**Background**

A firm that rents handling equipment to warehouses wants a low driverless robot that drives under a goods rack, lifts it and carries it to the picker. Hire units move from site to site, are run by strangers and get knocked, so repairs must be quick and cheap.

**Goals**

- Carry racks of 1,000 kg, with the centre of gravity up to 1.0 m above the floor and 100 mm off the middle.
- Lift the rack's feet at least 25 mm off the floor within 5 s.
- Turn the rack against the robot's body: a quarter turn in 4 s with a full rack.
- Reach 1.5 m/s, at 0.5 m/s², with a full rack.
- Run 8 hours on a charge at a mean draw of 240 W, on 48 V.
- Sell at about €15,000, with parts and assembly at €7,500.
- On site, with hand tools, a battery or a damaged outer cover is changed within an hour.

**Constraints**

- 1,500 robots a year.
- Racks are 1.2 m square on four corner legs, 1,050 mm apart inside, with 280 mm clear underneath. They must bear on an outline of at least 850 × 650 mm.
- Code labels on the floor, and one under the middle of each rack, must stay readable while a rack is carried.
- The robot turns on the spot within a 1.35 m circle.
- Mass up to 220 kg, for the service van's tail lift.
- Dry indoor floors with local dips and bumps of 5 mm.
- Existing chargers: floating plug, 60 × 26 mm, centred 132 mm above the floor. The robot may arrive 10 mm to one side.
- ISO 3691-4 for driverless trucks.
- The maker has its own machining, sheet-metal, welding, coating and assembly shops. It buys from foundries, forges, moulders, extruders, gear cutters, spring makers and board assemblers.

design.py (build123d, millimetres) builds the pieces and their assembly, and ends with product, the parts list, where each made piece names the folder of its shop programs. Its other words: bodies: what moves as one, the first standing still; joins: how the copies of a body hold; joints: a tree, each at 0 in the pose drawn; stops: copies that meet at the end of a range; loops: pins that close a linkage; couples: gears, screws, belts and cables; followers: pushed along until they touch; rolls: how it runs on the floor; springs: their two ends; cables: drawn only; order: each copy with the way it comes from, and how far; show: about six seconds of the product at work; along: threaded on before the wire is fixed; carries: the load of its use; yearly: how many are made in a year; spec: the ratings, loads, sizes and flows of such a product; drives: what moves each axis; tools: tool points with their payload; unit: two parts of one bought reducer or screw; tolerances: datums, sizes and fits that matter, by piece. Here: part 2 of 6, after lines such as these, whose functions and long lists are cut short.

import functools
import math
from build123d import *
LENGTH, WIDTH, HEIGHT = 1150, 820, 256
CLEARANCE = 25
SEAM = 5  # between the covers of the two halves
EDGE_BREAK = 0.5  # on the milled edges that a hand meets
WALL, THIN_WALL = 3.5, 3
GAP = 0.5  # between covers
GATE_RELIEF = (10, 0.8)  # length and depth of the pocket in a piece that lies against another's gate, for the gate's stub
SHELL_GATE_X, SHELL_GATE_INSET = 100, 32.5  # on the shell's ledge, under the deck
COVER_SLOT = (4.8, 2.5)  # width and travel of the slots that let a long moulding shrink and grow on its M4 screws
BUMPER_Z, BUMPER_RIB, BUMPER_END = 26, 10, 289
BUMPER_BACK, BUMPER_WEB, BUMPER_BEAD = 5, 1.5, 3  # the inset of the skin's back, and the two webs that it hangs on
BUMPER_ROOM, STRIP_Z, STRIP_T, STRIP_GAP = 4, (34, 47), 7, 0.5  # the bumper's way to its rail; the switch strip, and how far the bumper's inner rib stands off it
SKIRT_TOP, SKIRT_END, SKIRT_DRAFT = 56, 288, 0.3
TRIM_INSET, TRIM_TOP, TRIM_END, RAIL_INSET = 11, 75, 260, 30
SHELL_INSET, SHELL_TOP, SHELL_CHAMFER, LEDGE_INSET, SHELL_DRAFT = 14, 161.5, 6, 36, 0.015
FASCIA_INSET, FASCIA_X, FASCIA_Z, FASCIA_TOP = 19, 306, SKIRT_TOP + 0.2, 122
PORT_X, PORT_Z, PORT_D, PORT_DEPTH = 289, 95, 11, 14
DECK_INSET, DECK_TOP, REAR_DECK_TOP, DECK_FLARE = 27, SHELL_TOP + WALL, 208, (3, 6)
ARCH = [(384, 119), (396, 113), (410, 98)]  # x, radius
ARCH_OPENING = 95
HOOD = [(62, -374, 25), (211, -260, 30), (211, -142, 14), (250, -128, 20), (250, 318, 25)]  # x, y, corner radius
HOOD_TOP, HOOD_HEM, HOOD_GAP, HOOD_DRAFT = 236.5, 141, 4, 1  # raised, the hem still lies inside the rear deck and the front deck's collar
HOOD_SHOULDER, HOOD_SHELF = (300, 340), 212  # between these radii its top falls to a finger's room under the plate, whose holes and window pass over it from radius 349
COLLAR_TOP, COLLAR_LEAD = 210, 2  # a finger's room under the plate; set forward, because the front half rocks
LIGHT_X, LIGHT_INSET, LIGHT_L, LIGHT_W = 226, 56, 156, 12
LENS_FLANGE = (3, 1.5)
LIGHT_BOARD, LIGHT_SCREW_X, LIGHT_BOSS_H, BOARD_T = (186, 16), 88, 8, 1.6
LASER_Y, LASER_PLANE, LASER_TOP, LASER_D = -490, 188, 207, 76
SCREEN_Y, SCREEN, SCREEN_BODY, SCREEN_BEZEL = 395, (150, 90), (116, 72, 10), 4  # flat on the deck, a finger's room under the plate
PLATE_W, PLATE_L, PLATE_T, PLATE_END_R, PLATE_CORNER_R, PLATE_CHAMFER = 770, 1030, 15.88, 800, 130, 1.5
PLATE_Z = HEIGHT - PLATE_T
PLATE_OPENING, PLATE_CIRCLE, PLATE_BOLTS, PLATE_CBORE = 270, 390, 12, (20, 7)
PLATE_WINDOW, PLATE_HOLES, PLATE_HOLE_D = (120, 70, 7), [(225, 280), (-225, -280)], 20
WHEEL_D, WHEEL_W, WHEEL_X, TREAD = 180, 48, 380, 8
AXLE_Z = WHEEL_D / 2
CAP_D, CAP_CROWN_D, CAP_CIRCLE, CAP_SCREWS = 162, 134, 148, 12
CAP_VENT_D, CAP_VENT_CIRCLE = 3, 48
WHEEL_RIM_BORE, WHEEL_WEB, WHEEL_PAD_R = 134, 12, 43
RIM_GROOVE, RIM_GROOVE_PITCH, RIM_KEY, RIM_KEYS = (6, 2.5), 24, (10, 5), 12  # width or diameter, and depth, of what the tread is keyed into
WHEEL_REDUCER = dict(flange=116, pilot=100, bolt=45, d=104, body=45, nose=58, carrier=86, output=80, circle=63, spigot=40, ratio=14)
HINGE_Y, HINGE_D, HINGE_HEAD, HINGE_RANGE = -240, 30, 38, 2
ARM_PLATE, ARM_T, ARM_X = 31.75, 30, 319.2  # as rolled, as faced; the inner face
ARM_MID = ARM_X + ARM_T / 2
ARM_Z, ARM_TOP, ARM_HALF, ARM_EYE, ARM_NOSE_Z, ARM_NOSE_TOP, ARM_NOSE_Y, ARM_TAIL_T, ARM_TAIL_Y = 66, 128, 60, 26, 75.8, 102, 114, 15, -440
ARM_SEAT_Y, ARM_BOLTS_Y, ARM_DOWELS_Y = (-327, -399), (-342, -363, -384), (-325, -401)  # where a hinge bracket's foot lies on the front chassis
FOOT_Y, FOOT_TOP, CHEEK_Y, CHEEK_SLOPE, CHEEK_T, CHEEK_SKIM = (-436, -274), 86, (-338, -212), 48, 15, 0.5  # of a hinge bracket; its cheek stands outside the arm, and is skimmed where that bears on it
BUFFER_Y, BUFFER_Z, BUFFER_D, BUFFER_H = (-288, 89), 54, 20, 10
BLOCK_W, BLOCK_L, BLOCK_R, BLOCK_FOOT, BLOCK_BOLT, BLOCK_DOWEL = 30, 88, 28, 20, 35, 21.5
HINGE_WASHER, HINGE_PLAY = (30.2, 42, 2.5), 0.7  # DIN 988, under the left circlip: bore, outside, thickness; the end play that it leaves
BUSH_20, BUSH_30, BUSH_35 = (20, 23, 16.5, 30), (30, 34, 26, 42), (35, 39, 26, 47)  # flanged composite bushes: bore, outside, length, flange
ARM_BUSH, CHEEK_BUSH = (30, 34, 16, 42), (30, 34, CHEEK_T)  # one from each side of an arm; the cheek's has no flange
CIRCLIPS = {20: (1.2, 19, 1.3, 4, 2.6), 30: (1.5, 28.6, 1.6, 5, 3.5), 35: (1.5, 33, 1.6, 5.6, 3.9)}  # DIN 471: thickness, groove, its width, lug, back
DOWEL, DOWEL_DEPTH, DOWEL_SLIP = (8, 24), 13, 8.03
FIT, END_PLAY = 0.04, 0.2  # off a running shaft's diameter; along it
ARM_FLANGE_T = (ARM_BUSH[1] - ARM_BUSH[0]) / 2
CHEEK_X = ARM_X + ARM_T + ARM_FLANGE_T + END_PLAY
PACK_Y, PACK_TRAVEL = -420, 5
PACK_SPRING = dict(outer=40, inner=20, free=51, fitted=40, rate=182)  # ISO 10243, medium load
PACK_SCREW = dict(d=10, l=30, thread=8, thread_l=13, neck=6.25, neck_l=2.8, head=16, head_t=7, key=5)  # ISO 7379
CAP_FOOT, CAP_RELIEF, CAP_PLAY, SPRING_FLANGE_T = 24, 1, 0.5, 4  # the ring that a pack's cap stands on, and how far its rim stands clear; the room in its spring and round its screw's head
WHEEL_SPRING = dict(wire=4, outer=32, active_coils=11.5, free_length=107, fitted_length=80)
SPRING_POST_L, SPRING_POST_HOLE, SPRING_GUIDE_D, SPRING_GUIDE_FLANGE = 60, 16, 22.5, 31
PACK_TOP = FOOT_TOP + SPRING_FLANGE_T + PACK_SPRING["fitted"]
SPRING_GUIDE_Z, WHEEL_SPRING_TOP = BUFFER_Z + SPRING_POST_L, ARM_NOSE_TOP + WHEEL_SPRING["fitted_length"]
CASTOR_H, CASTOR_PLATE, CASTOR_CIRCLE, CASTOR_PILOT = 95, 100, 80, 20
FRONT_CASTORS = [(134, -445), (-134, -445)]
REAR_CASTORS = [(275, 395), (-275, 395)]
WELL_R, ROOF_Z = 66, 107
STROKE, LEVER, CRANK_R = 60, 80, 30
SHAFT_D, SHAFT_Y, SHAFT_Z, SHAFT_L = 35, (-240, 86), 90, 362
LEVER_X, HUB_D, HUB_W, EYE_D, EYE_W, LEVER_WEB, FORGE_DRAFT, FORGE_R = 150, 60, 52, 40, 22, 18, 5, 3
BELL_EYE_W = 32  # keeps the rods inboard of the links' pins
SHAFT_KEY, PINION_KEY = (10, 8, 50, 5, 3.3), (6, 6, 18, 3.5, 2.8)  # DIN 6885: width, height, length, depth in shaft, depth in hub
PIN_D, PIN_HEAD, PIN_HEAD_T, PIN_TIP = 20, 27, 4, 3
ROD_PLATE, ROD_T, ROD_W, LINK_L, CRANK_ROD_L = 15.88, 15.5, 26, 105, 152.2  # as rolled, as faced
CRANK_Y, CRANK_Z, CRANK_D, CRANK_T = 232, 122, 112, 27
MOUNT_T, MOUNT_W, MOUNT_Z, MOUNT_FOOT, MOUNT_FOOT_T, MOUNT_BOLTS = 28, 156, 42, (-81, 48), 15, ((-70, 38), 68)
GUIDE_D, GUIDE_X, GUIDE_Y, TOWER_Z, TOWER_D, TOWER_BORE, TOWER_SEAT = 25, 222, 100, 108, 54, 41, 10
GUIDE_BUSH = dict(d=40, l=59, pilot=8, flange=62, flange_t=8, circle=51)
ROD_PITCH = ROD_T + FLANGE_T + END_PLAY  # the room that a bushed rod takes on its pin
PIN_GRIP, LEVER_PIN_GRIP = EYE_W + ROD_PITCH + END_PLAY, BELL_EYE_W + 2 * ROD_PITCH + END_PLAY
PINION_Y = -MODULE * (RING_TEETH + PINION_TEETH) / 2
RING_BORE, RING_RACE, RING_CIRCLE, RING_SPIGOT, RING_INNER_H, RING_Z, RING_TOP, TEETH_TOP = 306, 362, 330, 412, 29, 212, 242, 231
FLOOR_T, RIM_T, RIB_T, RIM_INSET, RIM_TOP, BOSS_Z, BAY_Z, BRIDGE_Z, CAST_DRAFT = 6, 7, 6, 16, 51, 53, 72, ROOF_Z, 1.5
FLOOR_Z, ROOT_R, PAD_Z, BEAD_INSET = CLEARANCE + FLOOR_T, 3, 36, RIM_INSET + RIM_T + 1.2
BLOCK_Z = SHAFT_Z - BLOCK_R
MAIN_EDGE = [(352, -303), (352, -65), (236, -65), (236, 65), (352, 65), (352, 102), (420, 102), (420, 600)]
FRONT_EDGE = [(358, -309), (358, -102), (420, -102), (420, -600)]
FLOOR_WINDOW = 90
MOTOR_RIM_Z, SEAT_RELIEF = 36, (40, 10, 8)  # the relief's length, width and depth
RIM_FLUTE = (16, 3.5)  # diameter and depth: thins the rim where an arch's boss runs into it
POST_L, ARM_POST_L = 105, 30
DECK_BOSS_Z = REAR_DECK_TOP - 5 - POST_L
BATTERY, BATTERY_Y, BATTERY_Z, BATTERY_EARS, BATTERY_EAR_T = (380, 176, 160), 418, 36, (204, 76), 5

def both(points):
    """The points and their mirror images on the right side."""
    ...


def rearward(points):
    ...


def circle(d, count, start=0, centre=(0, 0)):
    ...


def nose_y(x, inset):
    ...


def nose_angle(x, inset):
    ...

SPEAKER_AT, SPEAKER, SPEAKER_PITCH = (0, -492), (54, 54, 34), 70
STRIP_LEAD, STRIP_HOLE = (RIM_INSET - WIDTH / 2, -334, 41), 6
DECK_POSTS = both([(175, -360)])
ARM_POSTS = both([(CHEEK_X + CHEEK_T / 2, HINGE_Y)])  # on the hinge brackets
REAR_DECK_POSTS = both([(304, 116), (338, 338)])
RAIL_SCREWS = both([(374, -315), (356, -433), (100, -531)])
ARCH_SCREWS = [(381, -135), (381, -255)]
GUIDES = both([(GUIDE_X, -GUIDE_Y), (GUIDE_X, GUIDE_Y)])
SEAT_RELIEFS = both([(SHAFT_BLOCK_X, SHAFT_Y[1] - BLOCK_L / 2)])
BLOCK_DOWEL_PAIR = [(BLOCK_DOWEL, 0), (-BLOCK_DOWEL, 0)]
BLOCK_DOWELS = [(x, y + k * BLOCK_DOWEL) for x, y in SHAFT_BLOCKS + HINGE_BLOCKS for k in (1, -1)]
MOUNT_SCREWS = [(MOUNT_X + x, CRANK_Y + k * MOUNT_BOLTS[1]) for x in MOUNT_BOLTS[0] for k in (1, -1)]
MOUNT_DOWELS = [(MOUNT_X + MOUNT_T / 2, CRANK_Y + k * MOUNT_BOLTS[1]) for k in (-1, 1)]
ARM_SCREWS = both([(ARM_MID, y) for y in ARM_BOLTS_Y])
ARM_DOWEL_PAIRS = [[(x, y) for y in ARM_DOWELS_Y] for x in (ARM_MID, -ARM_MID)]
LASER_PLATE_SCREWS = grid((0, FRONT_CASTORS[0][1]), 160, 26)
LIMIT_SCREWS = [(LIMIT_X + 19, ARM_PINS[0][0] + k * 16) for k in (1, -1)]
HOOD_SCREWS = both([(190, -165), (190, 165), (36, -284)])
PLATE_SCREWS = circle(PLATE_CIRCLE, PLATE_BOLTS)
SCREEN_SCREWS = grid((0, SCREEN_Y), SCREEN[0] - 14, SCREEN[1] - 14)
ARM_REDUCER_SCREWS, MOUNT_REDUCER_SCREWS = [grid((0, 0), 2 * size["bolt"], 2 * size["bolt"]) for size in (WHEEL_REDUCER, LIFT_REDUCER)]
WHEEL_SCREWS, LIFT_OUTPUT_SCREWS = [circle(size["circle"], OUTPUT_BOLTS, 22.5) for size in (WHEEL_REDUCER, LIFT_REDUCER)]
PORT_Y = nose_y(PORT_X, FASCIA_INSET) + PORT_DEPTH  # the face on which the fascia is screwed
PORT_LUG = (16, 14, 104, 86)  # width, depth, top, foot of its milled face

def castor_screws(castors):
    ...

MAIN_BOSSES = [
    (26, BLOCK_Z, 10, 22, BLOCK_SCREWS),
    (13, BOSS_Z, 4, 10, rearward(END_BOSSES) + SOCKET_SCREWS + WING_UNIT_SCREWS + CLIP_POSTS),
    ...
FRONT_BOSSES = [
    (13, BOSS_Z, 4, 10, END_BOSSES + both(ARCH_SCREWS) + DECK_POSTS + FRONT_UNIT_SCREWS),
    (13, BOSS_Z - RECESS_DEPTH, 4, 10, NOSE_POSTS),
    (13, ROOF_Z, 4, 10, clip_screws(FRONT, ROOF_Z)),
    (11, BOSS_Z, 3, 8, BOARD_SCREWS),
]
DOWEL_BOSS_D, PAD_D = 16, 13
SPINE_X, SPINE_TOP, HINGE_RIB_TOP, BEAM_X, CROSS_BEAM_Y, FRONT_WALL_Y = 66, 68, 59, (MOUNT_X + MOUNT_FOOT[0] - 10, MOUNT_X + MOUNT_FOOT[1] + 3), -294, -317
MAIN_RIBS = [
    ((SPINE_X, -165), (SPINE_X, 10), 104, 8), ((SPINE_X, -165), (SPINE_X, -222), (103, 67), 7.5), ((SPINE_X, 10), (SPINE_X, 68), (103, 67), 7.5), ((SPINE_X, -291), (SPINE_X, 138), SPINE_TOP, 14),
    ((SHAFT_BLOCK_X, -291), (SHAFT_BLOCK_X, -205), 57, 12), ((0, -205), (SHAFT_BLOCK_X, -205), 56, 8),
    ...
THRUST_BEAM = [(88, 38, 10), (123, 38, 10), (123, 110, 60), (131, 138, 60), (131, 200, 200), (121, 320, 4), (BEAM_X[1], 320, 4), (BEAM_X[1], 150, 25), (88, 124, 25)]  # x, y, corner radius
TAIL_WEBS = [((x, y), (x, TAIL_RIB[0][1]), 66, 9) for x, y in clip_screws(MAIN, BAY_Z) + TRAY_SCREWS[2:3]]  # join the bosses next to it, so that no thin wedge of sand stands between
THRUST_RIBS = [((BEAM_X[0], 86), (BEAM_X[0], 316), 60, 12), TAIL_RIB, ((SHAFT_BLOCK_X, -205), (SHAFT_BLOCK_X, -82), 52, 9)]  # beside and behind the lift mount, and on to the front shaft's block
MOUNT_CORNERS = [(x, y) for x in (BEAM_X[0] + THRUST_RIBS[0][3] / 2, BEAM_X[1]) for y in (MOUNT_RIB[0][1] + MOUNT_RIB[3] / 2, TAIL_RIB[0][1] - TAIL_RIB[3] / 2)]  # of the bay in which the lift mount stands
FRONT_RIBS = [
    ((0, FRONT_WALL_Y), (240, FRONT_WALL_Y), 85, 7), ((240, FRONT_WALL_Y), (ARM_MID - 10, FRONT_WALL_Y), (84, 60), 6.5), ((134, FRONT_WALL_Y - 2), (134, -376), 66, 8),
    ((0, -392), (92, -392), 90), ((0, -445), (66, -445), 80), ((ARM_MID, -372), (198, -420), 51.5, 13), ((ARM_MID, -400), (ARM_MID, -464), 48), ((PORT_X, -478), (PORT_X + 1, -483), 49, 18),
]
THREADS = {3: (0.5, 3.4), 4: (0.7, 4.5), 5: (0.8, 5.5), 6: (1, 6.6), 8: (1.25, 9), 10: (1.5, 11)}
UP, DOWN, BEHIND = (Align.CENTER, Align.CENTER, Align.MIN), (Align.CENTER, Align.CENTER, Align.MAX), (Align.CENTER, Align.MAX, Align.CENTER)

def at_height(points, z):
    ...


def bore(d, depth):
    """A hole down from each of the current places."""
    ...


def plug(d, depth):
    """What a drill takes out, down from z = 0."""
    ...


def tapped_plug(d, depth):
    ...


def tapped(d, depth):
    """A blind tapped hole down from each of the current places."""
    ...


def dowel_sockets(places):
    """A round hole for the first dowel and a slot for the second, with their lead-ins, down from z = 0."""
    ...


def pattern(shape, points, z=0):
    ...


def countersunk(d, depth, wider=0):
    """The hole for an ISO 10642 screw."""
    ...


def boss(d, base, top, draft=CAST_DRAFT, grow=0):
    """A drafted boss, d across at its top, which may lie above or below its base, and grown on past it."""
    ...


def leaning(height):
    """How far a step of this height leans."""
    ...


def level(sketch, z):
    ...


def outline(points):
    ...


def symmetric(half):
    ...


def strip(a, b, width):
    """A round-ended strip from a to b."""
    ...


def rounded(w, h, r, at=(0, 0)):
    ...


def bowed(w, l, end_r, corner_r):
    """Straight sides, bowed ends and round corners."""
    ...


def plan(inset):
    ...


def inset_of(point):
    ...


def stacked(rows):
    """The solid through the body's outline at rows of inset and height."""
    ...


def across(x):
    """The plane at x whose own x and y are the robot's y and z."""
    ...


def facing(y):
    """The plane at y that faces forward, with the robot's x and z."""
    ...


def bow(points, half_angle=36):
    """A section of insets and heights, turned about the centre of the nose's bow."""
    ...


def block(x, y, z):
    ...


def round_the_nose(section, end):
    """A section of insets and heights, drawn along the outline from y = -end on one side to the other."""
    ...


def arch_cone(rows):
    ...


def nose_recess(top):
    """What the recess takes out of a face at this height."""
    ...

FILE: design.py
def under_rail_ends():
    """All that lies behind the rail's two ends, below the trim that runs on past them."""
    with BuildPart() as room:
        extrude(across(-WIDTH) * outline([(0, 0), (0, SKIRT_TOP), (-BUMPER_END, SKIRT_TOP), (-BUMPER_END - leaning(SKIRT_TOP), 0)]), 2 * WIDTH)
    return room.part


def make_bumper_rail():
    """Lies on the chassis rim over the bumper's lip, and stands up as the black trim round the corners."""
    lean = (TRIM_TOP - SKIRT_TOP) * 0.02
    with BuildPart() as trim:
        add(round_the_nose(outline([(TRIM_INSET, SKIRT_TOP), (TRIM_INSET + THIN_WALL + lean, SKIRT_TOP), (TRIM_INSET + THIN_WALL, TRIM_TOP), (TRIM_INSET + 1.5, TRIM_TOP), (TRIM_INSET + lean, TRIM_TOP - 1.5)]), TRIM_END))
        extrude(facing(-LENGTH / 2) * symmetric([(FASCIA_X - 0.2, BOSS_Z), (FASCIA_X + 0.2, TRIM_TOP + 1)]), -140, mode=Mode.SUBTRACT)
        split(bisect_by=Plane((0, -TRIM_END, SKIRT_TOP), z_dir=(0, -1, -leaning(1))))
    with BuildPart() as rail:
        add(round_the_nose(outline([(TRIM_INSET, BOSS_Z), (RAIL_INSET, BOSS_Z), (RAIL_INSET, SKIRT_TOP), (TRIM_INSET, SKIRT_TOP)]), BUMPER_END))
        for x, y in RAIL_SCREWS:
            extrude(level(strip((x, y), (x * 1.03, y * 1.03), 15), BOSS_Z), THIN_WALL)
        add(trim.part)
        on_floor = lambda: rail.edges().filter_by(lambda edge: abs(edge.center().Z - SKIRT_TOP) < 0.01)
        fillet([edge for edge in on_floor() if abs(inset_of(edge.center()) - TRIM_INSET - THIN_WALL - lean) < 0.01 and edge.center().Y < -BUMPER_END], THIN_WALL / 2)
        add(under_rail_ends(), mode=Mode.SUBTRACT)
        behind = FASCIA_INSET + THIN_WALL + GAP
        add(bow([(behind, SKIRT_TOP - 1), (behind + 2.2, SKIRT_TOP - 1), (behind + 2, SKIRT_TOP + 5), (behind + 0.2, SKIRT_TOP + 5)], 13))  # backs the fascia
        fillet([edge for edge in on_floor() if behind < inset_of(edge.center()) < behind + 2.2 and edge.geom_type == GeomType.CIRCLE and abs(edge.center().X) < 1], THIN_WALL / 4)
        extrude(level(rounded(GATE_RELIEF[0], THIN_WALL - 0.2, 1, (0, nose_y(0, FASCIA_INSET + THIN_WALL / 2 - 0.2))), SKIRT_TOP), -GATE_RELIEF[1], taper=10, mode=Mode.SUBTRACT)  # under the fascia's gate
        for x, y in both([(PORT_X, PORT_Y + PORT_LUG[1] / 2 - 1)]):  # clears the fascia's posts
            extrude(level(rounded(PORT_LUG[0] + 5, PORT_LUG[1] + 7, 4, (x, y)), BOSS_Z), THIN_WALL, mode=Mode.SUBTRACT)
        with BuildSketch(Plane.XY.offset(SKIRT_TOP)):
            for x, y in RAIL_SCREWS:  # each slot points at the middle of the nose
                with Locations((x, y)):
                    SlotCenterToCenter(COVER_SLOT[1], COVER_SLOT[0], rotation=math.degrees(math.atan2(y - nose_y(0, RAIL_INSET), x)))
        extrude(amount=-THIN_WALL, mode=Mode.SUBTRACT)
    return rail.part


def rim_inset(z):
    return RIM_INSET + (z - CLEARANCE) * math.tan(math.radians(CAST_DRAFT))


def make_bumper():
    """A soft rubber edge with three ribs. It hangs on two thin webs that fold, and a rib inside presses the switch strip.
    Its lip lies between rim and rail, and hooks behind the rim with a bead."""
    z = [BUMPER_Z + k * BUMPER_RIB for k in range(4)]
    groove, middle, crest = 2.5, sum(STRIP_Z) / 2, TRIM_INSET - BUMPER_ROOM
    seat = lambda height: (rim_inset(height) - 0.05, height)
    behind, bead_z, tip = BEAD_INSET, RIM_TOP - BUMPER_BEAD, rim_inset(middle) - STRIP_T - STRIP_GAP
    roof, floor = BOSS_Z - BUMPER_WEB, z[0] + BUMPER_WEB
    with BuildSketch() as section:
        with BuildLine():
            ThreePointArc((5, z[0]), (0.3, z[0] + 4), (groove, z[1]))
            ThreePointArc((groove, z[1]), (0, z[1] + BUMPER_RIB / 2), (groove, z[2]))
            ThreePointArc((groove, z[2]), (0.8, z[3] - 4), (6, z[3]))
            Polyline((6, z[3]), (crest, z[3]), (crest, BOSS_Z), (behind + BUMPER_BEAD, BOSS_Z), (behind + BUMPER_BEAD, bead_z), (behind, bead_z), (behind, RIM_TOP),
                     (RIM_INSET, RIM_TOP), (RIM_INSET - 1, roof), (BUMPER_BACK + 0.5, roof), (BUMPER_BACK, roof - 1),
                     (BUMPER_BACK, middle + 2.5), (tip, middle + 1.5), (tip, middle - 1.5), (BUMPER_BACK, middle - 2.5),
                     (BUMPER_BACK, floor + 1), (BUMPER_BACK + 0.5, floor), seat(floor), seat(z[0]), (5, z[0]))
        make_face()
    with BuildPart() as bumper:
        add(round_the_nose(section.sketch.face(), BUMPER_END))
        for x, y in both([(PORT_X, PORT_Y)]):  # the lip is notched round the fascia's posts
            add(block((x - PORT_LUG[0], x + PORT_LUG[0]), (y - 20, y + 20), (bead_z - 1, BOSS_Z + 1)) & stacked([(RIM_INSET + 3, bead_z - 2), (RIM_INSET + 3, BOSS_Z + 2)]), mode=Mode.SUBTRACT)
    return bumper.part


def make_switch_strip():
    low, high = STRIP_Z
    with BuildPart() as switch:
        add(round_the_nose(outline([(rim_inset(z) - out, z) for z, out in ((low, 0.05), (high, 0.05), (high, STRIP_T), (low, STRIP_T))]), BUMPER_END + 6))
    return switch.part


def behind_skirt():
    """All that lies behind and under the skirt, and under the arch's leg."""
    (x0, _), (x1, _), (x2, _) = ARCH
    inside, leg = x2 - THIN_WALL, SKIRT_TOP + leaning(x1 - x0)
    with BuildPart() as room:
        extrude(facing(WIDTH) * outline([(0, -HEIGHT), (inside, -HEIGHT), (inside, CLEARANCE), (x1, CLEARANCE + leaning(inside - x1)), (x1, SKIRT_TOP), (x0, leg), (0, leg)]), 2 * WIDTH)
    return room.part


def arch_solid(under):
    """The wheel arch and its skirt as a solid, or what lies so far under their face."""
    (x0, r0), (x1, r1), (x2, r2) = ARCH
    side = lambda d: outline([(d - SKIRT_END, CLEARANCE - under), (r2, CLEARANCE - under), (r2, SKIRT_TOP - d), (d - SKIRT_END, SKIRT_TOP - d)])
    with BuildPart() as cone:
        add(arch_cone([(x0 - under, r0 - 0.6 * under), (x1 - 0.6 * under, r1 - 0.8 * under), (x2 - under, r2 - 0.4 * under)]))
        if under:
            fillet(cone.faces().sort_by(Axis.X)[-1].edges().sort_by(Axis.Z)[1:], THIN_WALL / 2)
    with BuildPart() as skirt:
        loft([across(x1 - under) * side(under), across(x2 - under) * side(under + SKIRT_DRAFT)], ruled=True)
        if under:
            fillet([edge for edge in skirt.edges() if edge.center().X > x1 and edge.center().Y < 0 and edge.center().Z > CLEARANCE], THIN_WALL / 2)
    with BuildPart() as solid:
        add(cone.part)
        add(skirt.part)
        add(block((0, x1), (-WIDTH, WIDTH), (0, SKIRT_TOP - 2 * under)) if under else behind_skirt(), mode=Mode.SUBTRACT)
    return solid.part


def make_wheel_arch():
    """The arch's quarter and skirt at the front left and, turned round, at the rear right."""
    with BuildPart() as arch:
        add(arch_solid(0))
        add(arch_solid(THIN_WALL), mode=Mode.SUBTRACT)
        add(block((ARCH[0][0] - 10, WIDTH), (-SEAM / 2, WIDTH), (0, HEIGHT)), mode=Mode.SUBTRACT)
        with BuildSketch(across(ARCH[2][0] + 1)):
            with Locations((0, AXLE_Z)):
                Circle(ARCH_OPENING)
        extrude(amount=-30, mode=Mode.SUBTRACT)
        for x, y in ARCH_SCREWS:  # two tongues, each slotted for its screw and flat under the head
            for at, size in ((x - 6, (18, THIN_WALL - 0.5)), (ARCH[1][0] + 1, (24, THIN_WALL))):
                with BuildSketch(across(at)):
                    with Locations((y, BOSS_Z + THIN_WALL / 2)):
                        Rectangle(*size)
            loft(ruled=True)
            with Locations((x, y, BOSS_Z)):
                Cylinder(4.5, THIN_WALL, align=UP)
            extrude(level(strip((x, y), (x - 12, y), THREADS[4][1]), BOSS_Z), THIN_WALL, mode=Mode.SUBTRACT)
    return arch.part


def make_mirrored_wheel_arch():
    with BuildPart() as arch:
        add(mirror(make_wheel_arch(), Plane.YZ, mode=Mode.PRIVATE))
    return arch.part


@functools.cache
def hood_plan(grow):
    with BuildSketch() as shape:
        add(symmetric(HOOD))
        for x, y, r in both(HOOD):
            fillet(shape.vertices().sort_by_distance((x, y, 0))[0], r)
        if grow:
            offset(amount=grow)
    return shape.sketch


def hood_roof(under):
    """All that lies under the housing's top, or so far under it."""
    (inner, outer), top, shelf = HOOD_SHOULDER, HOOD_TOP - under, HOOD_SHELF - under
    shift = under * math.tan(math.atan2(top - shelf, outer - inner) / 2)
    with BuildPart() as roof:
        with BuildSketch(Plane.XZ) as section:
            add(outline([(0, 0), (LENGTH / 2, 0), (LENGTH / 2, shelf), (outer - shift, shelf), (inner - shift, top), (0, top)]))
            for corner, r in (((inner, top), 15 - under), ((outer, shelf), 15 + under)):
                fillet(section.vertices().sort_by_distance((*corner, 0))[0], r)
        revolve(axis=Axis.Z)
    return roof.part


@functools.cache
def hood_solid(under):
    with BuildPart() as solid:
        extrude(level(hood_plan(-under), HOOD_HEM), HEIGHT - HOOD_HEM, taper=HOOD_DRAFT)
        add(hood_roof(under), mode=Mode.INTERSECT)
        walls = [face for face in solid.faces() if face.bounding_box().min.Z < HOOD_HEM + 1]
        fillet([edge for face in walls for edge in face.edges() if edge.bounding_box().min.Z > HOOD_HEM + 1], 4.5 - under)
    return solid.part


def make_lift_housing():
    """Slides in the decks like a piston, so that no gap opens under it."""
    with BuildPart() as hood:
        add(hood_solid(0))
        add(hood_solid(WALL), mode=Mode.SUBTRACT)
        with Locations((0, 0, HOOD_TOP)):
            bore(RING_SPIGOT + 6, WALL)
        extrude(level(strip((0, PINION_Y), (0, -RING_SPIGOT / 2), 34), HOOD_TOP), -WALL, mode=Mode.SUBTRACT)
        with at_height(HOOD_SCREWS, HOOD_TOP):
            countersunk(4, WALL, wider=1)  # for the scatter of the moulding's shrinkage
    return hood.part


LIGHTS = [Location((x, nose_y(x, LIGHT_INSET), SHELL_TOP), (0, 0, nose_angle(x, LIGHT_INSET))) for x in (LIGHT_X, -LIGHT_X)]
LIGHT_SCREWS = [tuple((place * Pos(k * LIGHT_SCREW_X, 0)).position)[:2] for place in LIGHTS for k in (1, -1)]
SHELL_GATE = Location((SHELL_GATE_X, nose_y(SHELL_GATE_X, SHELL_GATE_INSET), SHELL_TOP), (0, 0, nose_angle(SHELL_GATE_X, SHELL_GATE_INSET)))
DECK_CUP, DECK_CUP_Z = 20, BOSS_Z + POST_L
DECK_RIBS = [((300, -420), (300, -110)), ((70, -420), (300, -420))]
REAR_DECK_RIBS = [((258, 20), (258, 450)), ((100, 372), (100, 510)), ((0, 326), (258, 326))]


def front_deck_solid(under):
    """All below the front deck's face, or so far under it. The deck rises over the wheels to meet the rear deck, and as a collar round the lift housing."""
    hump, top, root = REAR_DECK_TOP - AXLE_Z, DECK_TOP - under, WALL / 2 + under
    with BuildPart() as solid:
        with BuildSketch(across(-WIDTH / 2)) as side:
            with Locations((0, AXLE_Z)):
                Circle(hump - under)
            add(outline([(-hump, 130), (40, 130), (40, HEIGHT), (-hump, HEIGHT)]), mode=Mode.INTERSECT)
            add(outline([(-LENGTH / 2, 130), (40, 130), (40, top), (-LENGTH / 2, top)]))
            fillet(side.vertices().sort_by_distance((-hump, top, 0))[0], root)
        extrude(amount=WIDTH)
        extrude(Pos(0, -COLLAR_LEAD, HOOD_HEM) * hood_plan(HOOD_GAP + 1 + WALL - under), COLLAR_TOP - HOOD_HEM, taper=HOOD_DRAFT)
        split(bisect_by=facing(40))
        fillet(solid.edges().filter_by(GeomType.LINE).sort_by_distance((0, HOOD[0][1], top))[0], root)  # runs on round the collar's foot
        add(nose_recess(DECK_TOP - under), mode=Mode.SUBTRACT)
        with at_height(DECK_POSTS + ARM_POSTS, DECK_CUP_Z + WALL - under):
            Cone(DECK_CUP / 2 - 1 + 0.7 * under, DECK_CUP / 2 + 2 + 0.7 * under, 12, align=UP, mode=Mode.SUBTRACT)
        cups = solid.edges(Select.LAST).filter_by(GeomType.CIRCLE).group_by(Axis.Z)
        fillet(cups[-1 if under else 0], WALL / 2)  # the inside corner of each screw cup
    return solid.part


def make_front_deck():
    with BuildPart() as deck:
        add(front_deck_solid(0))
        add(front_deck_solid(WALL), mode=Mode.SUBTRACT)
        add(stacked([(DECK_INSET - 0.3, 140), (DECK_INSET + 0.7, HEIGHT)]), mode=Mode.INTERSECT)
        split(bisect_by=facing(-SEAM / 2))
        for a, b in DECK_RIBS:
            for side in (1, -1):
                extrude(level(strip((side * a[0], a[1]), (side * b[0], b[1]), 2.2), SHELL_TOP + 0.5), -9, taper=1)
        add(pattern(boss(6, SHELL_TOP + 0.5, SHELL_TOP - LIGHT_BOSS_H, 1), LIGHT_SCREWS))
        with Locations(*[Location((x, y, SHELL_TOP - LIGHT_BOSS_H), (180, 0, 0)) for x, y in LIGHT_SCREWS]):
            bore(2.3, LIGHT_BOSS_H + 1)
        for place in LIGHTS:
            extrude(place * rounded(LIGHT_L, LIGHT_W, 2), WALL, mode=Mode.SUBTRACT)
        extrude(SHELL_GATE * rounded(GATE_RELIEF[0], 7, 2), GATE_RELIEF[1], taper=10, mode=Mode.SUBTRACT)
        with Locations((0, LASER_Y, DECK_TOP)):
            bore(LASER_D + 2, 10)
        with at_height(DECK_POSTS + ARM_POSTS, DECK_TOP):
            bore(THREADS[4][1], 10)
    return deck.part


def rear_deck_solid(under):
    with BuildPart() as solid:
        add(stacked([(DECK_INSET + under - 0.25, SHELL_TOP - 10), (DECK_INSET + under + 1.2, REAR_DECK_TOP - under)]))
        fillet(solid.edges().group_by(Axis.Z)[-1], 4.5 - under)
    return solid.part


def above_rear_shell():
    return block((-WIDTH, WIDTH), (-LENGTH, LENGTH), (SHELL_TOP, HEIGHT)) + nose_recess(SHELL_TOP).rotate(Axis.Z, 180)


def deck_flare(under):
    """At the rear deck's foot, from the wheel arches back; or what lies so far under it."""
    inset, (out, rise) = DECK_INSET + under, DECK_FLARE
    with BuildPart() as flare:
        add(stacked([(inset - out - 0.1, SHELL_TOP - 5), (inset - out, SHELL_TOP + 1), (inset + 1, SHELL_TOP + rise)]))
        split(bisect_by=facing(ARCH[0][1] - 18 + under), keep=Keep.BOTTOM)
    return flare.part


def make_rear_deck():
    top = REAR_DECK_TOP
    with BuildPart() as deck:
        add(rear_deck_solid(0))
        add(deck_flare(0))
        add(rear_deck_solid(WALL), mode=Mode.SUBTRACT)
        add(deck_flare(WALL + 1), mode=Mode.SUBTRACT)
        add(above_rear_shell(), mode=Mode.INTERSECT)
        split(bisect_by=facing(SEAM / 2), keep=Keep.BOTTOM)
        with BuildSketch(across(-WIDTH / 2)):
            with Locations((0, AXLE_Z)):
                Circle(ARCH[1][1] - 4)
        extrude(amount=WIDTH, mode=Mode.SUBTRACT)
        for a, b in REAR_DECK_RIBS:
            for side in (1, -1):
                extrude(level(strip((side * a[0], a[1]), (side * b[0], b[1]), 2.2), REAR_DECK_TOP - WALL + 0.5), -7, taper=1)
        extrude(level(hood_plan(HOOD_GAP - 0.5), 180), 60, taper=-0.6, mode=Mode.SUBTRACT)
        add(pattern(boss(11, REAR_DECK_TOP - 1, DECK_BOSS_Z + POST_L, 1), REAR_DECK_POSTS) + pattern(boss(6, top - 1, top - 9, 1), SCREEN_SCREWS))
        with at_height(REAR_DECK_POSTS, REAR_DECK_TOP):
            countersunk(4, 6)
        with at_height(SCREEN_SCREWS, top):
            bore(2.3, 9)
        extrude(level(rounded(SCREEN_BODY[0] + 1, SCREEN_BODY[1] + 1, 3, (0, SCREEN_Y)), top), -WALL, mode=Mode.SUBTRACT)
    return deck.part


def lens_hollow():
    return extrude(level(rounded(LIGHT_L - 4.3, LIGHT_W - 4.3, 1), -LENS_FLANGE[1]), WALL, taper=2, mode=Mode.PRIVATE)


def make_light_lens():
    rim, under = LENS_FLANGE
    with BuildPart() as lens:
        extrude(rounded(LIGHT_L + 2 * rim, LIGHT_W + 2 * rim, rim), -under)
        extrude(rounded(LIGHT_L - 0.3, LIGHT_W - 0.3, 2), WALL + 0.5, taper=2)
        add(lens_hollow(), mode=Mode.SUBTRACT)
    return lens.part


CAP_RISE = WIDTH / 2 - WHEEL_X - WHEEL_W / 2


def hub_cap_inside():
    return [(CAP_CROWN_D / 2 - 1, 0), (CAP_CROWN_D / 2 - 3, CAP_RISE - THIN_WALL), (0, CAP_RISE - THIN_WALL)]


def make_hub_cap():
    """Lies on the wheel's outer face at z = 0."""
    with BuildPart() as cap:
        with BuildSketch(Plane.XZ):
            add(outline([(0, CAP_RISE), (CAP_CROWN_D / 2 - 1, CAP_RISE), (CAP_CROWN_D / 2 + 1, THIN_WALL), (CAP_D / 2 - 1, THIN_WALL), (CAP_D / 2, THIN_WALL - 1), (CAP_D / 2, 0), *hub_cap_inside()]))
        revolve(axis=Axis.Z)
        with at_height(circle(CAP_CIRCLE, CAP_SCREWS), THIN_WALL):
            countersunk(4, THIN_WALL)
        with at_height([(0, 0), *circle(CAP_VENT_CIRCLE, 3, 90)], CAP_RISE):
            bore(CAP_VENT_D, THIN_WALL)
    return cap.part


def make_top_plate():
    """Its underside lies on z = 0."""
    with BuildPart() as plate:
        extrude(bowed(PLATE_W, PLATE_L, PLATE_END_R, PLATE_CORNER_R), PLATE_T)
        chamfer(plate.edges().group_by(Axis.Z)[-1], PLATE_CHAMFER)
        extrude(rounded(*PLATE_WINDOW, (0, SCREEN_Y)), PLATE_T, mode=Mode.SUBTRACT)
        with at_height(PLATE_HOLES, PLATE_T):
            bore(PLATE_HOLE_D, PLATE_T)
        chamfer(plate.edges().group_by(Axis.Z)[0], EDGE_BREAK)
        Cylinder(RING_SPIGOT / 2 + 0.1, RING_TOP - PLATE_Z, align=UP, mode=Mode.SUBTRACT)  # centres on the slewing ring
        with Locations((0, 0, PLATE_T)):
            bore(PLATE_OPENING, PLATE_T)
            lead_in(PLATE_OPENING, RING_TOP - HEIGHT, EDGE_BREAK, down=False)
        with at_height(PLATE_SCREWS, PLATE_T):
            bore(THREADS[10][1], PLATE_T)
            bore(*PLATE_CBORE)
        chamfer([edge for mouth in plate.faces().sort_by(Axis.Z)[-1].inner_wires() for edge in mouth.edges()], EDGE_BREAK)
    return plate.part


# ======== Chassis

def chassis_face(edge):
    with BuildSketch() as shape:
        add(symmetric(edge))
        add(plan(RIM_INSET), mode=Mode.INTERSECT)
        for x, y in both([*edge[:-2], (WIDTH / 2 - RIM_INSET, edge[-2][1])]):
            fillet(shape.vertices().sort_by_distance((x, y, 0))[0], 12)
    return shape.sketch


def chassis_pan(edge):
    """Floor and rim."""
    face = chassis_face(edge)
    with BuildSketch() as inside:
        add(face)
        offset(amount=-RIM_T - 1.5)
    with BuildPart() as room:
        extrude(level(inside.sketch, FLOOR_Z), RIM_TOP - CLEARANCE, dir=(0, 0, 1), taper=-CAST_DRAFT)
        fillet(room.edges().group_by(Axis.Z)[0], ROOT_R)
    with BuildPart() as pan:
        extrude(level(face, CLEARANCE), RIM_TOP - CLEARANCE, dir=(0, 0, 1), taper=CAST_DRAFT)
        add(room.part, mode=Mode.SUBTRACT)
    return pan.part


def half_wall(thick, floor, top, grow=0):
    """Half the section of a drafted wall that stands on a floor or hangs from it, with the fillet at its root."""
    way, slope, run_out = math.copysign(1, top - floor), math.tan(math.radians(CAST_DRAFT)), math.radians(10)
    height, rise = abs(top - floor), ROOT_R - 0.1
    centre = thick / 2 + (height - rise) * slope + ROOT_R * math.hypot(1, slope)
    on = lambda turn: (centre - ROOT_R * math.sin(turn), floor + way * (rise - ROOT_R * math.cos(turn)))
    foot, flank, end = on(run_out), on(math.radians(90 - CAST_DRAFT)), top + way * grow
    with BuildSketch(Plane.XZ) as section:
        with BuildLine():
            ThreePointArc(foot, on(math.pi / 4), flank)
            Polyline(flank, (thick / 2 - grow * slope, end), (0, end), (0, floor - way * 2), (foot[0], floor - way * 2), foot)
        make_face()
    return section.sketch.face()


@functools.cache
def cast_boss(d, top, grow=0, floor=FLOOR_Z):
    """d across at its top, and grown on past it."""
    return Solid.revolve(half_wall(d, floor, top, grow), 360, Axis.Z)

def rib(a, b, top, thick=RIB_T, grow=0, floor=FLOOR_Z):
    """Its top is one height, or one at each end."""
    (start, end), length = top if isinstance(top, tuple) else (top, top), math.dist(a, b)
    section = half_wall(thick, floor, max(start, end), grow)
    side = [Solid.extrude(section, (0, length, 0)), Solid.revolve(Pos(0, length) * section, 180, Axis((0, length, 0), (0, 0, 1)))]
    web = side[0].fuse(side[1], *[half.rotate(Axis((0, length / 2, 0), (0, 0, 1)), 180) for half in side])
    web = Location(a, math.degrees(math.atan2(a[0] - b[0], b[1] - a[1]))) * web
    if start == end:
        return web
    run = Vector(*b, end) - Vector(*a, start)
    return web.split(Plane((*a, start), z_dir=run.cross(Vector(-run.Y, run.X, 0))), Keep.BOTTOM)


def ribs(rows):
    left = [rib((-b[0], a[1]) if a[0] == 0 else a, b, *size) for a, b, *size in rows]
    return left + [r.mirror(Plane.YZ) for r, (a, *_) in zip(left, rows) if a[0]]


def thrust_beam_face():
    with BuildSketch() as shape:
        add(outline([(x, y) for x, y, _ in THRUST_BEAM]))
        for x, y, r in THRUST_BEAM:
            fillet(shape.vertices().sort_by_distance((x, y, 0))[0], r)
    return shape.sketch


def thrust_beam(stock):
    root = FLOOR_Z - 0.1
    with BuildPart() as beam:
        extrude(level(thrust_beam_face(), BLOCK_Z), BLOCK_Z - root, dir=(0, 0, -1), taper=-CAST_DRAFT)
        foot = beam.edges().group_by(Axis.Z)[0]
        add(block((BEAM_X[1] - 30, BEAM_X[1] + 36), (THRUST_BEAM[0][1] - 8, BATTERY_Y - BATTERY[1] / 2), (root - 2, root)))
        fillet([edge for edge in beam.edges() if any(edge.center() == other.center() for other in foot)], ROOT_R)
        if stock:
            extrude(level(thrust_beam_face(), BLOCK_Z), stock, dir=(0, 0, 1), taper=CAST_DRAFT)
    return beam.part


def port_lug(stock):
    """The post to which the fascia's left end is screwed."""
    w, deep, top, foot = PORT_LUG
    with BuildPart() as lug:
        extrude(level(rounded(w + 4, deep + 6, 4, (PORT_X, PORT_Y + deep / 2 - 1)), CLEARANCE + 2), top - CLEARANCE - 2, taper=CAST_DRAFT)
        if not stock:
            add(block((PORT_X - w, PORT_X + w), (PORT_Y - 8, PORT_Y), (foot, top + 1)), mode=Mode.SUBTRACT)
    return lug.part


def cast_bosses(rows, stock):
    return [b for d, top, _, _, places in rows for b in pattern(cast_boss(d, top, stock), places)]


def castor_cups(castors, stock):
    return pattern(cast_boss(2 * WELL_R + 9, ROOF_Z, stock), castors)


def castor_wells(castors, stock):
    """The room in each cup, with a milled seat under its roof."""
    return pattern(boss(2 * WELL_R - 4, CLEARANCE, CASTOR_H + 2) - boss(CASTOR_PLATE + 2, CASTOR_H + 3, CASTOR_H, 10, stock), castors)


def tower_rooms():
    """The room for the stop washer under each guide bush, and the rough hole for the bush's seat."""
    seat = TOWER_Z - TOWER_SEAT
    return pattern(boss(TOWER_BORE, CLEARANCE, seat) + boss(GUIDE_BUSH["d"] - 6, TOWER_Z + 3, seat), GUIDES)


def main_casting(stock=0):
    """The rear half and its spine, which reaches between the wheel motors and carries the lift. With stock: as it is cast."""
    reliefs = pattern(boss(18, MOUNT_Z + 4, MOUNT_Z - 2), MOUNT_CORNERS)  # cast low where the cutter can't reach
    feet = [rib(*[(x, CRANK_Y + k * MOUNT_BOLTS[1]) for x in (BEAM_X[0] + 10, BEAM_X[1])], MOUNT_Z, 24, stock) - reliefs for k in (1, -1)]
    seats = pattern(cast_boss(TOWER_D, TOWER_Z, stock), GUIDES) + pattern(cast_boss(DOWEL_BOSS_D, BLOCK_Z, stock), BLOCK_DOWELS) + pattern(cast_boss(PAD_D, PAD_Z, stock), LIMIT_SCREWS)
    lug = port_lug(stock).mirror(Plane.XZ)
    flutes = pattern(boss(RIM_FLUTE[0], RIM_TOP + 1, CLEARANCE - 1), rearward(both([(WIDTH / 2 - RIM_INSET + RIM_FLUTE[0] / 2 - RIM_FLUTE[1], y) for _, y in ARCH_SCREWS])))
    with BuildPart() as casting:
        add(chassis_pan(MAIN_EDGE))
        extrude(across(-250) * symmetric([(50, MOTOR_RIM_Z), (54, RIM_TOP + 1)]), 500, mode=Mode.SUBTRACT)  # under the wheel motors
        add(ribs(MAIN_RIBS) + [rib(*row) for row in THRUST_RIBS + TAIL_WEBS] + [thrust_beam(stock)] + cast_bosses(MAIN_BOSSES, stock) + seats + feet + [lug, lug.mirror(Plane.YZ)] + castor_cups(REAR_CASTORS, stock))
        add(castor_wells(REAR_CASTORS, stock) + tower_rooms() + flutes, mode=Mode.SUBTRACT)
    return casting.part


def chassis_holes(bosses, castors, end):
    roof = ROOF_Z - CASTOR_H
    return ([hole for _, top, d, depth, places in bosses for hole in pattern(tapped_plug(d, depth), places, top)]
            + pattern(plug(CASTOR_PILOT, roof), castors, ROOF_Z) + pattern(plug(THREADS[8][1], roof), castor_screws(castors), ROOF_Z)
            + [Location((x, end * PORT_Y, PORT_Z), (end * 90, 0, 0)) * tapped_plug(4, 8) for x in (PORT_X, -PORT_X)]
            + [Location((end * STRIP_LEAD[0], end * STRIP_LEAD[1], STRIP_LEAD[2]), (0, -end * 90, 0)) * plug(STRIP_HOLE, RIM_T + 3)])  # for the switch strip's lead


def make_main_chassis():
    floor = MOUNT_Z - CLEARANCE
    with BuildPart() as chassis:
        add(main_casting())
        add(chassis_holes(MAIN_BOSSES, REAR_CASTORS, -1)
            + pattern(plug(10, floor), MOUNT_SCREWS, MOUNT_Z) + pattern(plug(DOWEL[0], DOWEL_DEPTH), MOUNT_DOWELS, MOUNT_Z)
            + pattern(plug(DOWEL[0], DOWEL_DEPTH), BLOCK_DOWELS, BLOCK_Z) + pattern(plug(GUIDE_BUSH["d"], TOWER_SEAT), GUIDES, TOWER_Z)
            + pattern(plug(4, PAD_Z - CLEARANCE), LIMIT_SCREWS, PAD_Z) + pattern(plug(FLOOR_WINDOW, FLOOR_T), [(0, 0)], FLOOR_Z), mode=Mode.SUBTRACT)
        with at_height(SEAT_RELIEFS, BLOCK_Z):
            Box(*SEAT_RELIEF, align=(Align.CENTER, Align.MAX, Align.MAX), mode=Mode.SUBTRACT)
        lead_in(FLOOR_WINDOW, FLOOR_Z, EDGE_BREAK)
        for d, places in ((FLOOR_WINDOW, [(0, 0)]), (10, MOUNT_SCREWS), (4, LIMIT_SCREWS)):
            with Locations(*places):
                lead_in(d, CLEARANCE, EDGE_BREAK, down=False)
    return chassis.part


def front_casting(stock=0):
    """The front half, which rocks on the hinge under the tails of both drive arms. With stock: as it is cast."""
    seats, lug = [rib((x, ARM_SEAT_Y[0]), (x, ARM_SEAT_Y[1]), ARM_Z, 26, stock) for x in (ARM_MID, -ARM_MID)], port_lug(stock)
    with BuildPart() as casting:
        add(chassis_pan(FRONT_EDGE))
        add(ribs(FRONT_RIBS) + cast_bosses(FRONT_BOSSES, stock) + seats + [lug, lug.mirror(Plane.YZ)] + castor_cups(FRONT_CASTORS, stock))
        add(castor_wells(FRONT_CASTORS, stock) + pattern(boss(SPEAKER[0] - 24, FLOOR_Z + 1, CLEARANCE), [SPEAKER_AT]), mode=Mode.SUBTRACT)
    return casting.part


def make_front_chassis():
    with BuildPart() as chassis:
        add(front_casting())
        add(chassis_holes(FRONT_BOSSES, FRONT_CASTORS, 1) + pattern(tapped_plug(10, 23), ARM_SCREWS, ARM_Z) + [Pos(0, 0, ARM_Z) * hole for places in ARM_DOWEL_PAIRS for hole in dowel_sockets(places)]
            + pattern(plug(4, ROOF_Z - CASTOR_H), LASER_PLATE_SCREWS, ROOF_Z), mode=Mode.SUBTRACT)
    return chassis.part


def lead_in(d, z, size=0.5, down=True):
    """A chamfer at the mouth of the bore at each of the current places."""
    with Locations(Location((0, 0, z), (0 if down else 180, 0, 0))):
        Cone(d / 2, d / 2 + size, size, align=DOWN, mode=Mode.SUBTRACT)


def drive_arm_face():
    top, low, eye, tail_top = AXLE_Z + ARM_HALF, AXLE_Z - ARM_HALF, HINGE_Y - ARM_EYE, PACK_TOP + ARM_TAIL_T
    with BuildSketch() as shape:
        add(outline([(ARM_TAIL_Y, PACK_TOP), (PACK_Y + PACK_SPRING["outer"] / 2 + 2, PACK_TOP), (eye, FOOT_TOP + 6), (eye, ARM_Z), (-ARM_HALF, ARM_Z), (-ARM_HALF, low), (ARM_HALF, low),
                     (ARM_HALF, ARM_NOSE_Z), (ARM_NOSE_Y, ARM_NOSE_Z), (ARM_NOSE_Y, ARM_NOSE_TOP), (ARM_HALF, ARM_NOSE_TOP), (ARM_HALF, top), (-ARM_HALF, top), (-ARM_HALF, ARM_TOP),
                     (HINGE_Y + ARM_EYE, ARM_TOP), (eye, tail_top), (ARM_TAIL_Y, tail_top)]))
        fillet(shape.vertices().sort_by(Axis.X)[2:], 9)
        fillet(shape.vertices().group_by(Axis.X)[0], 4)
    return shape.sketch


def make_drive_arm():
    """Carries a wheel's reducer and swings on the hinge pin, with a spring on its nose and a pack under its tail. Its x and y are the robot's y and z."""
    with BuildPart() as arm:
        extrude(drive_arm_face(), ARM_T)
        chamfer(arm.edges().filter_by(Plane.XY), EDGE_BREAK)
        for y, d in ((0, WHEEL_REDUCER["pilot"]), (HINGE_Y, ARM_BUSH[1])):
            with Locations((y, AXLE_Z, ARM_T)):
                bore(d, ARM_T)
                lead_in(d, 0)
                lead_in(d, -ARM_T, down=False)
        with at_height([(y, AXLE_Z + z) for y, z in ARM_REDUCER_SCREWS], ARM_T):
            bore(8, ARM_T)
        edge = lambda y, z: Locations(Location((y, z, ARM_T / 2), (-90, 0, 0)))
        with edge(PACK_Y, PACK_TOP + ARM_TAIL_T):
            bore(PACK_SCREW["thread"], ARM_TAIL_T)
        with edge(BUFFER_Y[1], ARM_NOSE_TOP):
            bore(SPRING_POST_HOLE, ARM_NOSE_TOP - ARM_NOSE_Z)
    return arm.part


def hinge_bracket_face():
    """The L profile, as x from the arm's middle and z."""
    inner, outer = CHEEK_X - CHEEK_SKIM - ARM_MID, CHEEK_X + CHEEK_T - ARM_MID
    with BuildSketch() as shape:
        add(outline([(-ARM_T / 2, ARM_Z), (outer, ARM_Z), (outer, ARM_TOP), (inner, ARM_TOP), (inner, FOOT_TOP), (-ARM_T / 2, FOOT_TOP)]))
        fillet(shape.vertices(), 1.5)
    return shape.sketch


CHEEK_FRONT = [(CHEEK_Y[0], ARM_Z), (CHEEK_Y[0], FOOT_TOP + 4), (CHEEK_Y[0] + CHEEK_SLOPE, ARM_TOP)]  # as y and z


def make_hinge_bracket():
    """Holds the front chassis to the left hinge pin; the pack stands on the front end of its foot. Its y and z are the robot's"""
    inner = CHEEK_X - ARM_MID
    with BuildPart() as bracket:
        extrude(facing(CHEEK_Y[1]) * hinge_bracket_face(), CHEEK_Y[1] - FOOT_Y[0], dir=(0, -1, 0))
        add(block((-ARM_T / 2, inner), (FOOT_Y[1], CHEEK_Y[1]), (ARM_Z, ARM_TOP)), mode=Mode.SUBTRACT)
        extrude(across(ARM_T / 2) * outline([(FOOT_Y[0], ARM_Z), *CHEEK_FRONT, (FOOT_Y[0], ARM_TOP)]), ARM_T, mode=Mode.SUBTRACT)
        with Locations(Location((inner + CHEEK_T, HINGE_Y, AXLE_Z), (0, 90, 0))):
            bore(CHEEK_BUSH[1], CHEEK_T)
            lead_in(CHEEK_BUSH[1], 0)
            lead_in(CHEEK_BUSH[1], -CHEEK_T, down=False)
        for d, places in ((THREADS[10][1], ARM_BOLTS_Y), (DOWEL[0], ARM_DOWELS_Y)):
            with at_height([(0, y) for y in places], FOOT_TOP):
                bore(d, FOOT_TOP - ARM_Z)
        with Locations((inner + CHEEK_T / 2, HINGE_Y, ARM_TOP)):
            tapped(4, 10)
    return bracket.part


def make_mirrored_hinge_bracket():
    with BuildPart() as bracket:
        add(mirror(make_hinge_bracket(), Plane.YZ, mode=Mode.PRIVATE))
    return bracket.part


CAP_L, CAP_SLEEVE = PACK_TOP - FOOT_TOP - PACK_TRAVEL, PACK_SPRING["inner"] - CAP_PLAY
CAP_BORE, CAP_CBORE = PACK_SCREW["d"] + 0.1, (PACK_SCREW["head"] + CAP_PLAY, PACK_TOP - FOOT_TOP - PACK_SCREW["l"])
SPRING_GUIDE_L = WHEEL_SPRING_TOP + SPRING_FLANGE_T - SPRING_GUIDE_Z


def sleeve_profile(flange, sleeve, length, hole):
    """Radii and heights, from a flange's rim up the sleeve that guides a spring, to the mouth of its bore."""
    return [(flange / 2, SPRING_FLANGE_T), (sleeve / 2, SPRING_FLANGE_T), (sleeve / 2, length - 1), (sleeve / 2 - 1, length), (hole / 2, length)]


def make_spring_cap():
    """Slides on the pack's screw, whose head holds the preload; its sleeve is the stop"""
    (sink, depth), rim = CAP_CBORE, PACK_SPRING["outer"]
    return turned([(sink / 2, 0), (CAP_FOOT / 2, 0), (rim / 2, CAP_RELIEF), *sleeve_profile(rim, CAP_SLEEVE, CAP_L, CAP_BORE), (CAP_BORE / 2, depth), (sink / 2, depth)])


def make_spring_guide():
    """Hangs from its flange in the wheel spring; its end stops the arm's nose before the wheel meets its arch"""
    hole, rim = THREADS[6][1], SPRING_GUIDE_FLANGE
    return turned([(hole / 2, 0), (rim / 2 - EDGE_BREAK, 0), (rim / 2, EDGE_BREAK), *sleeve_profile(rim, SPRING_GUIDE_D, SPRING_GUIDE_L, hole)])


def make_wheel_spring():
    outer = WHEEL_SPRING["outer"]
    return make_washer((outer - 2 * WHEEL_SPRING["wire"], outer, WHEEL_SPRING["fitted_length"]))


def block_face():
    shoulder = BLOCK_FOOT - BLOCK_R
    with BuildSketch() as shape:
        add(symmetric([(BLOCK_L / 2, -BLOCK_R), (BLOCK_L / 2, shoulder), (BLOCK_R - 2, shoulder), (BLOCK_R - 2, BLOCK_R - 2)]))
        fillet(shape.vertices().group_by(Axis.Y)[-1], BLOCK_R - 8)
    return shape.sketch


def make_bearing_block(bush):
    """A pedestal, bored for its bush; two dowels in its foot place it."""
    with BuildPart() as part:
        extrude(block_face(), BLOCK_W / 2, both=True)
        with Locations((0, 0, BLOCK_W / 2)):
            bore(bush[1], BLOCK_W)
            lead_in(bush[1], 0)
        with Locations(*[Location((k * BLOCK_BOLT, BLOCK_FOOT - BLOCK_R, 0), (-90, 0, 0)) for k in (1, -1)]):
            bore(THREADS[10][1], BLOCK_FOOT)
        with Locations(Location((0, -BLOCK_R, 0), (90, 0, 0))):
            add(dowel_sockets(BLOCK_DOWEL_PAIR), mode=Mode.SUBTRACT)
    return part.part


def make_shaft_block():
    return make_bearing_block(BUSH_35)


def make_hinge_block():
    return make_bearing_block(BUSH_30)


def pin_profile(d, head, grip):
    """Radii and heights of a headed pin with a circlip groove; the head's underside lies on z = 0."""
    _, groove, slot, _, _ = CIRCLIPS[d]
    r, tip = (d - FIT) / 2, -grip - slot - PIN_TIP
    return [(0, PIN_HEAD_T), (head / 2 - 0.5, PIN_HEAD_T), (head / 2, PIN_HEAD_T - 0.5), (head / 2, 0), (r, 0), (r, -grip), (groove / 2, -grip), (groove / 2, -grip - slot),
            (r, -grip - slot), (r, tip + 1), (r - 1, tip), (0, tip)]


def turned(profile):
    with BuildPart() as part:
        revolve(Plane.XZ * outline(profile), Axis.Z)
    return part.part


HINGE_GRIP = CHEEK_T + ARM_T + 2 * ARM_FLANGE_T + (BUSH_30[1] - BUSH_30[0]) / 2 + BLOCK_W + HINGE_WASHER[2] + HINGE_PLAY


def make_hinge_pin():
    return turned(pin_profile(HINGE_D, HINGE_HEAD, HINGE_GRIP))


CORE_R, WHEEL_FACE = WHEEL_D / 2 - TREAD, WHEEL_X + WHEEL_W / 2 - ARM_X - WHEEL_REDUCER["nose"]
WHEEL_BACK = WHEEL_FACE - WHEEL_W
RIM_MIDDLE = WHEEL_BACK + WHEEL_W / 2
RIM_GROOVES = [RIM_MIDDLE + k * RIM_GROOVE_PITCH / 2 - RIM_GROOVE[0] / 2 for k in (-1, 1)]
RIM_KEY_PLACES = [Rot(0, 0, 360 * (k + 0.5) / RIM_KEYS) * Location((CORE_R, 0, RIM_MIDDLE), (0, 90, 0)) for k in range(RIM_KEYS)]


def wheel_core_profile(stock=0):
    """Radii and heights; the reducer's flange lies on z = 0. With stock: as it is cast."""
    r, rim, hub, pad, step, edge = CORE_R + stock, WHEEL_RIM_BORE / 2, WHEEL_REDUCER["spigot"] / 2 - stock, WHEEL_PAD_R, 1.5, 0.5
    low, high, middle = WHEEL_BACK - stock, WHEEL_FACE + stock, WHEEL_WEB / 2
    if stock:
        seat, tread = [(hub, WHEEL_WEB + stock), (hub - 1, middle), (hub, -stock)], [(r, low), (r + 1, middle), (r, high)]
    else:
        seat, tread = [(hub, WHEEL_WEB), (hub, edge), (hub + edge, 0)], [(r - edge, low), (r, low + edge), (r, high - edge), (r - edge, high)]
    return [*seat, (pad - stock / 2, -stock), (pad + 1, step), (rim - 4, step), (rim - 1, step - 3), (rim + 3, low), *tread,
            (rim, high), (rim - 2, WHEEL_WEB - step + 3), (rim - 5, WHEEL_WEB - step), (pad + 1, WHEEL_WEB - step), (pad - stock / 2, WHEEL_WEB + stock)]


def rim_keys():
    """Two grooves and a ring of drilled pockets in the rim; the tread fills them, and can neither creep round nor walk off."""
    (w, deep), (d, depth) = RIM_GROOVE, RIM_KEY
    pocket = turned([(0, 0), (d / 2, 0), (d / 2, -depth), (0, -depth - d / 2 / math.tan(math.radians(59)))])
    return [turned([(CORE_R - deep, z), (CORE_R + 1, z), (CORE_R + 1, z + w), (CORE_R - deep, z + w)]) for z in RIM_GROOVES] + [place * pocket for place in RIM_KEY_PLACES]


def make_wheel_core():
    with BuildPart() as core:
        add(turned(wheel_core_profile()))
        add(rim_keys(), mode=Mode.SUBTRACT)
        with at_height(WHEEL_SCREWS, WHEEL_WEB):
            bore(THREADS[8][1], WHEEL_WEB)
        with at_height(circle(CAP_CIRCLE, CAP_SCREWS), WHEEL_FACE):
            tapped(4, 9)
    return core.part


def make_wheel_tread():
    r, low = WHEEL_D / 2, WHEEL_BACK + 0.5
    with BuildPart() as tread:
        with BuildSketch(Plane.XZ) as section:
            add(outline([(r - TREAD, low), (r, low), (r, WHEEL_FACE - 0.5), (r - TREAD, WHEEL_FACE - 0.5)]))
            fillet(section.vertices().group_by(Axis.X)[-1], 3)
        revolve(axis=Axis.Z)
        add(rim_keys())
    return tread.part


# ======== Lift

def taper_face(a, da, b, db):
    """Two discs and what lies between their tangents."""
    turn, spread = math.atan2(b[1] - a[1], b[0] - a[0]), math.acos((da - db) / 2 / math.dist(a, b))
    on = lambda c, d, t: (c[0] + d / 2 * math.cos(turn + t), c[1] + d / 2 * math.sin(turn + t))
    with BuildSketch() as shape:
        with BuildLine():
            ThreePointArc(on(a, da, spread), on(a, da, math.pi), on(a, da, -spread))
            Line(on(a, da, -spread), on(b, db, -spread))
            ThreePointArc(on(b, db, -spread), on(b, db, 0), on(b, db, spread))
            Line(on(b, db, spread), on(a, da, spread))
        make_face()
    return shape.sketch


def lever_forging(eyes, stock=0):
    slope = math.tan(math.radians(FORGE_DRAFT))
    with BuildPart() as half:
        for eye, _ in eyes:
            extrude(taper_face((0, 0), HUB_D - 4, eye, EYE_D - 6), LEVER_WEB / 2, dir=(0, 0, 1), taper=FORGE_DRAFT)
        for at, d, w in (((0, 0), HUB_D, HUB_W), *((eye, EYE_D, w) for eye, w in eyes)):
            add(pattern(boss(d - w * slope, 0, w / 2, FORGE_DRAFT, stock), [at]))
        fillet([e for e in half.edges().filter_by(GeomType.CIRCLE) if abs(e.center().Z - LEVER_WEB / 2) < 0.01 and e.radius > EYE_D / 2], FORGE_R)
        mirror(about=Plane.XY)
    return half.part


def keyway(d, key, length):
    """Through a hub on the z axis, toward +x."""
    Box(d / 2 + key[4], key[0], length, align=(Align.MIN, Align.CENTER, Align.CENTER), mode=Mode.SUBTRACT)


def make_lever(eyes):
    with BuildPart() as lever:
        add(lever_forging(eyes))
        for at, d, w in (((0, 0), SHAFT_D, HUB_W), *((eye, PIN_D, w) for eye, w in eyes)):
            with at_height([at], w / 2):
                bore(d, w)
                lead_in(d, 0)
                lead_in(d, -w, down=False)
        keyway(SHAFT_D, SHAFT_KEY, HUB_W)
    return lever.part


ARM_EYES = [((LEVER, 0), EYE_W)]  # place, width
BELL_EYES = [*ARM_EYES, ((0, LEVER), BELL_EYE_W)]


def make_lift_arm():
    return make_lever(ARM_EYES)


def make_bell_crank():
    return make_lever(BELL_EYES)


KEY_X, SHAFT_GROOVE_Z = LEVER_X - 1, LEVER_X + HUB_W / 2 + END_PLAY


def make_cross_shaft():
    r, (_, groove, slot, _, _) = (SHAFT_D - FIT) / 2, CIRCLIPS[SHAFT_D]
    half = [(r, SHAFT_GROOVE_Z), (groove / 2, SHAFT_GROOVE_Z), (groove / 2, SHAFT_GROOVE_Z + slot), (r, SHAFT_GROOVE_Z + slot), (r, SHAFT_L / 2 - 1), (r - 1, SHAFT_L / 2), (0, SHAFT_L / 2)]
    with BuildPart() as shaft:
        add(turned([(x, -z) for x, z in reversed(half)] + half))
        with BuildSketch(across(SHAFT_D / 2 - SHAFT_KEY[3])):
            with Locations((0, KEY_X), (0, -KEY_X)):
                SlotOverall(SHAFT_KEY[2], SHAFT_KEY[0], rotation=90)
        extrude(amount=SHAFT_KEY[3], mode=Mode.SUBTRACT)
    return shaft.part


def rod_face(length):
    with BuildSketch() as shape:
        Rectangle(length, ROD_W, align=(Align.MIN, Align.CENTER))
        with Locations((0, 0), (length, 0)):
            Circle(EYE_D / 2)
        fillet([v for v in shape.vertices() if abs(abs(v.Y) - ROD_W / 2) < 0.01], 15)
    return shape.sketch


def make_rod(length):
    with BuildPart() as rod:
        extrude(rod_face(length), ROD_T)
        with at_height([(0, 0), (length, 0)], ROD_T):
            bore(BUSH_20[1], ROD_T)
            lead_in(BUSH_20[1], 0)
            lead_in(BUSH_20[1], -ROD_T, down=False)
    return rod.part


TIE_ROD_L = SHAFT_Y[1] - SHAFT_Y[0]


def make_lift_link():
    return make_rod(LINK_L)


def make_crank_rod():
    return make_rod(CRANK_ROD_L)


def make_tie_rod():
    return make_rod(TIE_ROD_L)


def make_link_pin():
    return turned(pin_profile(PIN_D, PIN_HEAD, PIN_GRIP))


def make_lever_pin():
    return turned(pin_profile(PIN_D, PIN_HEAD, LEVER_PIN_GRIP))


def spacer_profile():
    inner, outer, h = PIN_D / 2 + 0.25, 14, ROD_PITCH - END_PLAY
    return [(inner, 0), (outer - 0.5, 0), (outer, 0.5), (outer, h - 0.5), (outer - 0.5, h), (inner, h)]
